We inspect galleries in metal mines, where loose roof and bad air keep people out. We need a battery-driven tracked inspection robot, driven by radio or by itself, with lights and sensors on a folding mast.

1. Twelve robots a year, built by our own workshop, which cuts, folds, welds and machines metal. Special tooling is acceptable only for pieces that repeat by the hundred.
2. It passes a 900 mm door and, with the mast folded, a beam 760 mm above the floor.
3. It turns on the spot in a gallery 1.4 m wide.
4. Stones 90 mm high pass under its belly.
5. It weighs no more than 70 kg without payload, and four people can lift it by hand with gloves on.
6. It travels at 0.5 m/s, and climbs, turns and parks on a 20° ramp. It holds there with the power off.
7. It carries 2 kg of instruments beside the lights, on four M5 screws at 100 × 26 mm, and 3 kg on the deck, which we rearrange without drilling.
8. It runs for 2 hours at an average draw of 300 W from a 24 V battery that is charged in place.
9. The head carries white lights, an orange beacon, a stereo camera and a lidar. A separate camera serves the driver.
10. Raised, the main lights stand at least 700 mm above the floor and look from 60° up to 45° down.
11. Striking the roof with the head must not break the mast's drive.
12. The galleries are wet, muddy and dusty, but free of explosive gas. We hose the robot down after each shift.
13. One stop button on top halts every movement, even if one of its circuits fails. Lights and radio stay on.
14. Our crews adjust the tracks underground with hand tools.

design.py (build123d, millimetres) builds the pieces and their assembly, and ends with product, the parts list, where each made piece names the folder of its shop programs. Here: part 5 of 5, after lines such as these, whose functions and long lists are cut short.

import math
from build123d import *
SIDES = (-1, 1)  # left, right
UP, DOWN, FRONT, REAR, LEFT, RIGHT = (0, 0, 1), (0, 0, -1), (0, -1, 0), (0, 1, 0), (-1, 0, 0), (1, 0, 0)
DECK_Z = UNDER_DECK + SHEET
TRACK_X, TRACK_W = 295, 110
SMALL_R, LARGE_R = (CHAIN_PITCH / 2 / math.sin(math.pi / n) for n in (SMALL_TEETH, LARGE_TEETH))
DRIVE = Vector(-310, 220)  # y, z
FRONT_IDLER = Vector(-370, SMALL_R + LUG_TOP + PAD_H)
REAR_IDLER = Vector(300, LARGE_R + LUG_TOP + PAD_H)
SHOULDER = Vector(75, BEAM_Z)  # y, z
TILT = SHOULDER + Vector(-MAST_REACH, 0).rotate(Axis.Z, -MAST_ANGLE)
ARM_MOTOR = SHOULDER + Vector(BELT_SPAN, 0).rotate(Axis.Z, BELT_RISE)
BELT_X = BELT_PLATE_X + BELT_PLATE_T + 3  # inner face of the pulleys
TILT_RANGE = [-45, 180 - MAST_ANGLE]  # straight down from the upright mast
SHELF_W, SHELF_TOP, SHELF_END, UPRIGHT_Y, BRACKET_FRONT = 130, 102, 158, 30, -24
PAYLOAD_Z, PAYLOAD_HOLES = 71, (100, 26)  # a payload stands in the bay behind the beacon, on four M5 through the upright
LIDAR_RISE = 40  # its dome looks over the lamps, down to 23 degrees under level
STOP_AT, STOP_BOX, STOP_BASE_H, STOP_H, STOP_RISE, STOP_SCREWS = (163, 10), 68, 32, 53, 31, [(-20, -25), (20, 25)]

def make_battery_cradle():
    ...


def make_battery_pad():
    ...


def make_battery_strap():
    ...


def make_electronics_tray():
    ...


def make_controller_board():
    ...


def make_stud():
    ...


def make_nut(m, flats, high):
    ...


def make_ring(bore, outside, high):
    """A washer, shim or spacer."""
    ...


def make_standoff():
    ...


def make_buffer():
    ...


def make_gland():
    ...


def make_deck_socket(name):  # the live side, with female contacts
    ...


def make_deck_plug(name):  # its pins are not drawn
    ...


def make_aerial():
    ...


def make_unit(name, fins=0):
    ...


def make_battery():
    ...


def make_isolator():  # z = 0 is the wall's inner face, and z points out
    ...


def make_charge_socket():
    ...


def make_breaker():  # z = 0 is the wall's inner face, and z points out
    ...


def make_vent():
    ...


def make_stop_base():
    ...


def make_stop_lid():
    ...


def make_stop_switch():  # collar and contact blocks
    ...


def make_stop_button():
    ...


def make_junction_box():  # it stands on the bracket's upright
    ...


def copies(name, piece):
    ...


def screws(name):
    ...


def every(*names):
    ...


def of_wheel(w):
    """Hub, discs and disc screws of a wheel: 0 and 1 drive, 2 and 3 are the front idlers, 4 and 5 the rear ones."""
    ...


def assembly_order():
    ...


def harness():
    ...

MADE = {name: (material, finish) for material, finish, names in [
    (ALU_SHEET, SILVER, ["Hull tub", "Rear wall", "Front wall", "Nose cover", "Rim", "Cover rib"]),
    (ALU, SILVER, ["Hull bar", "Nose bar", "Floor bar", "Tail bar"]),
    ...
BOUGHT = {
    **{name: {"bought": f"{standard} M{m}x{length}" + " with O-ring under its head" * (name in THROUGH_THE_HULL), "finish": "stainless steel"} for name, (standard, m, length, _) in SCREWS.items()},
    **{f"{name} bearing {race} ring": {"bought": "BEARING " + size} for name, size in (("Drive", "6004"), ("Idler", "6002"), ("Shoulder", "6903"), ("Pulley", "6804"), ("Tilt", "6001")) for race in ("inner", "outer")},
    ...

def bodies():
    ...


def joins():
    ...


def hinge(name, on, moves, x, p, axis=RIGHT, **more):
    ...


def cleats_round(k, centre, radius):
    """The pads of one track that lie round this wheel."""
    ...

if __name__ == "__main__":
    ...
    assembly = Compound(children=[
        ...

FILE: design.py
        *copies("Lidar spacer", make_ring(4.3, 8, LIDAR_RISE)),  # Lidar spacer
        *copies("Junction box", make_junction_box()),  # Junction box
        *copies("Stop box base", make_stop_base()),  # Stop box base
        *copies("Stop box lid", make_stop_lid()),  # Stop box lid
        *copies("Stop switch", make_stop_switch()),  # Stop switch
        *copies("Stop button", make_stop_button()),  # Stop button
        *copies("Aerial", make_aerial()),  # Aerial
        *copies("Aerial nut", make_nut(12, 17, 4)),  # Aerial nut
        *copies("Gland", make_gland()),  # Gland
        *copies("Head socket", make_deck_socket("Head")),  # Head socket
        *copies("Head plug", make_deck_plug("Head")),  # Head plug
        *copies("Data socket", make_deck_socket("Data")),  # Data socket
        *copies("Data plug", make_deck_plug("Data")),  # Data plug
        *copies("Camera socket", make_deck_socket("Camera")),  # Camera socket
        *copies("Camera plug", make_deck_plug("Camera")),  # Camera plug
        *copies("Motor socket", make_deck_socket("Motor")),  # Motor socket
        *copies("Motor plug", make_deck_plug("Motor")),  # Motor plug
        *copies("Encoder socket", make_deck_socket("Encoder")),  # Encoder socket
        *copies("Encoder plug", make_deck_plug("Encoder")),  # Encoder plug
        *copies("Deck socket nut", make_nut(16, 20, 5)),  # Deck socket nut
        *copies("Isolator", make_isolator()),  # Isolator
        *copies("Isolator nut", make_nut(22, 28, 5)),  # Isolator nut
        *copies("Breaker", make_breaker()),  # Breaker
        *copies("Breaker nut", make_nut(12, 17, 4)),  # Breaker nut
        *copies("Charge socket", make_charge_socket()),  # Charge socket
        *copies("Socket nut", make_nut(20, 26, 5)),  # Socket nut
        *copies("Vent", make_vent()),  # Vent
        *copies("Vent nut", make_nut(12, 17, 4)),  # Vent nut
        *copies("Battery cradle", make_battery_cradle()),  # Battery cradle
        *copies("Battery pad", make_battery_pad()),  # Battery pad
        *copies("Battery", make_battery()),  # Battery
        *copies("Battery strap", make_battery_strap()),  # Battery strap
        *copies("Strap stud", make_stud()),  # Strap stud
        *copies("Strap nut", make_nut(5, 8, 4.7)),  # Strap nut
        *copies("Rubber mount", make_buffer()),  # Rubber mount
        *copies("Electronics tray", make_electronics_tray()),  # Electronics tray
        *copies("Standoff", make_standoff()),  # Standoff
        *copies("Controller board", make_controller_board()),  # Controller board
        *copies("Motor driver", make_unit("driver", 7)),  # Motor driver
        *copies("Converter", make_unit("converter", 6)),  # Converter
        *copies("Contactor", make_unit("contactor")),  # Contactor
        *copies("Distribution block", make_unit("block")),  # Distribution block
        *copies("Main fuse", make_unit("fuse")),  # Main fuse
        *copies("Charge fuse", make_unit("charge")),  # Charge fuse
        *copies("Computer", make_unit("computer", 12)),  # Computer
        *copies("Radio", make_unit("radio")),  # Radio
        *copies("Inertial unit", make_unit("inertial")),  # Inertial unit
        *screws("Wall screw"),  # Wall screw
        *screws("Floor bar screw"),  # Floor bar screw
        *screws("Cheek screw"),  # Cheek screw
        *screws("Cover screw"),  # Cover screw
        *screws("Nose screw"),  # Nose screw
        *screws("Belly screw"),  # Belly screw
        *screws("Deck screw"),  # Deck screw
        *screws("Rail screw"),  # Rail screw
        *screws("Rail cap screw"),  # Rail cap screw
        *screws("Angle foot screw"),  # Angle foot screw
        *screws("Beam foot screw"),  # Beam foot screw
        *screws("Cheek foot screw"),  # Cheek foot screw
        *screws("Flange screw"),  # Flange screw
        *screws("Gearbox screw"),  # Gearbox screw
        *screws("Wheel screw"),  # Wheel screw
        *screws("Disc screw"),  # Disc screw
        *screws("Inner frame screw"),  # Inner frame screw
        *screws("Outer frame screw"),  # Outer frame screw
        *screws("Side tube screw"),  # Side tube screw
        *screws("Frame mount screw"),  # Frame mount screw
        *screws("Tail screw"),  # Tail screw
        *screws("Draw screw"),  # Draw screw
        *screws("Cleat screw"),  # Cleat screw
        *screws("Beam screw"),  # Beam screw
        *screws("End stop screw"),  # End stop screw
        *screws("Knuckle screw"),  # Knuckle screw
        *screws("Encoder screw"),  # Encoder screw
        *screws("Belt plate screw"),  # Belt plate screw
        *screws("Jack screw"),  # Jack screw
        *screws("Shoulder motor screw"),  # Shoulder motor screw
        *screws("Large pulley screw"),  # Large pulley screw
        *screws("Small pulley screw"),  # Small pulley screw
        *screws("Pulley strap screw"),  # Pulley strap screw
        *screws("Guard screw"),  # Guard screw
        *screws("Post foot screw"),  # Post foot screw
        *screws("Post screw"),  # Post screw
        *screws("Plate foot screw"),  # Plate foot screw
        *screws("Servo guard screw"),  # Servo guard screw
        *screws("Camera housing screw"),  # Camera housing screw
        *screws("Camera screw"),  # Camera screw
        *screws("Clamp screw"),  # Clamp screw
        *screws("Servo screw"),  # Servo screw
        *screws("Yoke screw"),  # Yoke screw
        *screws("Bracket screw"),  # Bracket screw
        *screws("Stereo camera screw"),  # Stereo camera screw
        *screws("Beacon screw"),  # Beacon screw
        *screws("Shelf screw"),  # Shelf screw
        *screws("Lidar screw"),  # Lidar screw
        *screws("Junction screw"),  # Junction screw
        *screws("Stop box screw"),  # Stop box screw
        *screws("Floor screw"),  # Floor screw
        *screws("Mount screw"),  # Mount screw
        *screws("Tray screw"),  # Tray screw
        *screws("Standoff screw"),  # Standoff screw
    ])

    NAMED_SIDES = list(enumerate(("left", "right")))
    product = {
        "name": "T-BOT tracked mine inspection robot",
        "yearly": 12,
        "pieces": {**{name: {"folder": name.lower().replace(" ", "_"), "material": material, "finish": finish} for name, (material, finish) in MADE.items()}, **BOUGHT},
        "bodies": bodies(),
        "joins": joins(),
        "joints": [
            *[hinge(f"{side} {name}", "hull", f"{side} {body}", SIDES[k] * TRACK_X, p) for k, side in NAMED_SIDES
              for name, body, p in (("track", "sprocket", DRIVE), ("front idler", "front idler", FRONT_IDLER), ("rear idler", "rear idler", REAR_IDLER))],
            hinge("shoulder", "hull", "mast", 0, SHOULDER, LEFT, range=[0, 90]),
            hinge("shoulder motor", "hull", "shoulder pinion", -BELT_X, ARM_MOTOR, LEFT),
            hinge("head tilt", "mast", "head", 0, TILT, range=TILT_RANGE, after={"shoulder": 30}),  # it looks down by the tilt less the shoulder's angle
            {"name": "stop", "type": "slide", "on": "hull", "moves": "stop button", "at": [*STOP_AT, DECK_Z + STOP_H], "axis": list(DOWN), "range": [0, 5], "holds_by": ["Stop button-1", "Stop switch-1"]},  # it latches down, and a twist frees it
        ],
        "couples": [
            # one entry for each strand of a chain
            *[{"follows": f"{side} {name}", "drive": f"{side} track", "between": list(discs), "belt": f"Chain pair-{k + 1}"}
              for k, side in NAMED_SIDES for name, w in (("front idler", 2), ("rear idler", 4)) for discs in zip(of_wheel(w + k)[1], of_wheel(k)[1])],
            {"follows": "shoulder motor", "drive": "shoulder", "between": ["Small pulley-1", "Large pulley-1"], "belt": "Belt-1"},
        ],
        "rolls": {"along": list(FRONT), "wheels": [[f"{side} rear idler", *cleats_round(k, REAR_IDLER, LARGE_R)] for k, side in NAMED_SIDES], "driven_by": "left rear idler"},
        "drives": [
            # 0.95 N m x 40 x 0.8 = 30 N m at 75 rpm: 460 N and 0.5 m/s at each track
            *[{"joint": f"{side} track", "by": [f"Gearbox-{k + 1}", f"Gearbox output-{k + 1}"], "rated": 30, "peak": 60, "speed": 450, "brake": True} for k, side in NAMED_SIDES],
            # 225 x 48 / 18 = 600:1; the driver limits the 30 N m gearbox to 8 N m, 14 at the peak, and the limiter slips above that
            {"joint": "shoulder", "by": ["Shoulder gearbox-1", "Shoulder motor output-1"], "rated": 20, "peak": 35, "speed": 15, "brake": True},
            {"joint": "head tilt", "by": ["Tilt servo-1", "Servo horn-1"], "rated": 5, "peak": 10, "speed": 30, "brake": True},
        ],
        "tools": [{"on": "Lamp bracket-1", "at": [0, TILT.X + (BRACKET_FRONT + UPRIGHT_Y) / 2, TILT.Y + PAYLOAD_Z], "payload_kg": 2}],
        "carries": [{"on": every("Deck rail"), "newtons": 30}],
        # Rails: battery 24 V 60 A > main fuse > isolator > 6 A breaker > always-on rail, and isolator > contactor > drive rail (distribution block).
        #   Drive rail 24 V, 56 A peak: two track drivers (25 A peak each), the shoulder driver (4 A), and through a 3 A fuse and relay K2 of the board the tilt servo (2 A).
        #   Always-on rail 24 V 4 A, through the controller board: stop loops, converter, the board's 5 V and 3.3 V, and behind a 3 A fuse of their own lights and beacon (1.7 A).
        #   Charging: socket > 15 A fuse beside the battery > the charging port of its protection board.
        #   CAN runs from the tilt servo through the board to the three drivers, and is terminated in the servo and the last driver.
        #   12 V 8 A from the converter: computer and radio; the computer feeds cameras, lidar and inertial unit over their data leads (1 A to the head, on 2 A pins).
        # Each track motor: an 8 mm lead from its driver; its brake, Hall sensors and encoder share a 6 mm lead to the same driver.
        # Shoulder motor, brake and encoder: one 7 mm lead (4 A peak, on 7.5 A pins) to the third driver, which also reads the joint's absolute encoder.
        # Head: a 7 mm lead from the board (lights, beacon, tilt servo and CAN; 3 A fuses, 5 A pins) and a 7 mm data lead from the computer, both to the junction box.
        # Stop button: two channels. Its first contact feeds the contactor's coil and the precharge; its second the STO inputs of the three drivers and the tilt servo's relay.
        #   Either alone stops all four drives and closes their spring brakes. The board reads both channels, the drive rail and the contactor's mirror contact.
        # Start: with the mirror contact closed, relay K1 charges the drive rail through 4.7 ohm (6 A at most); the contactor closes once the rail is within 2 V of the battery (50 A at most).
        "cables": harness(),
        "order": assembly_order(),
        "show": [
            {"light": True, "seconds": 0.3},
            {"move": {"left track": 540, "right track": 540}, "seconds": 2, "steady": True},
            {"move": {"shoulder": 80, "head tilt": 80}, "seconds": 1.6},
            {"move": {"head tilt": 150}, "seconds": 0.8},
            {"move": {"head tilt": 50}, "seconds": 0.8},
            {"move": {"shoulder": 0, "head tilt": 0}, "seconds": 1.4},
            {"move": {"left track": 0, "right track": 0}, "seconds": 1.4, "steady": True},
        ],
        "spec": {"size": [800, 915, 701], "grams": 63000, "volts": 24, "watts": 300, "run_hours": 2},
    }
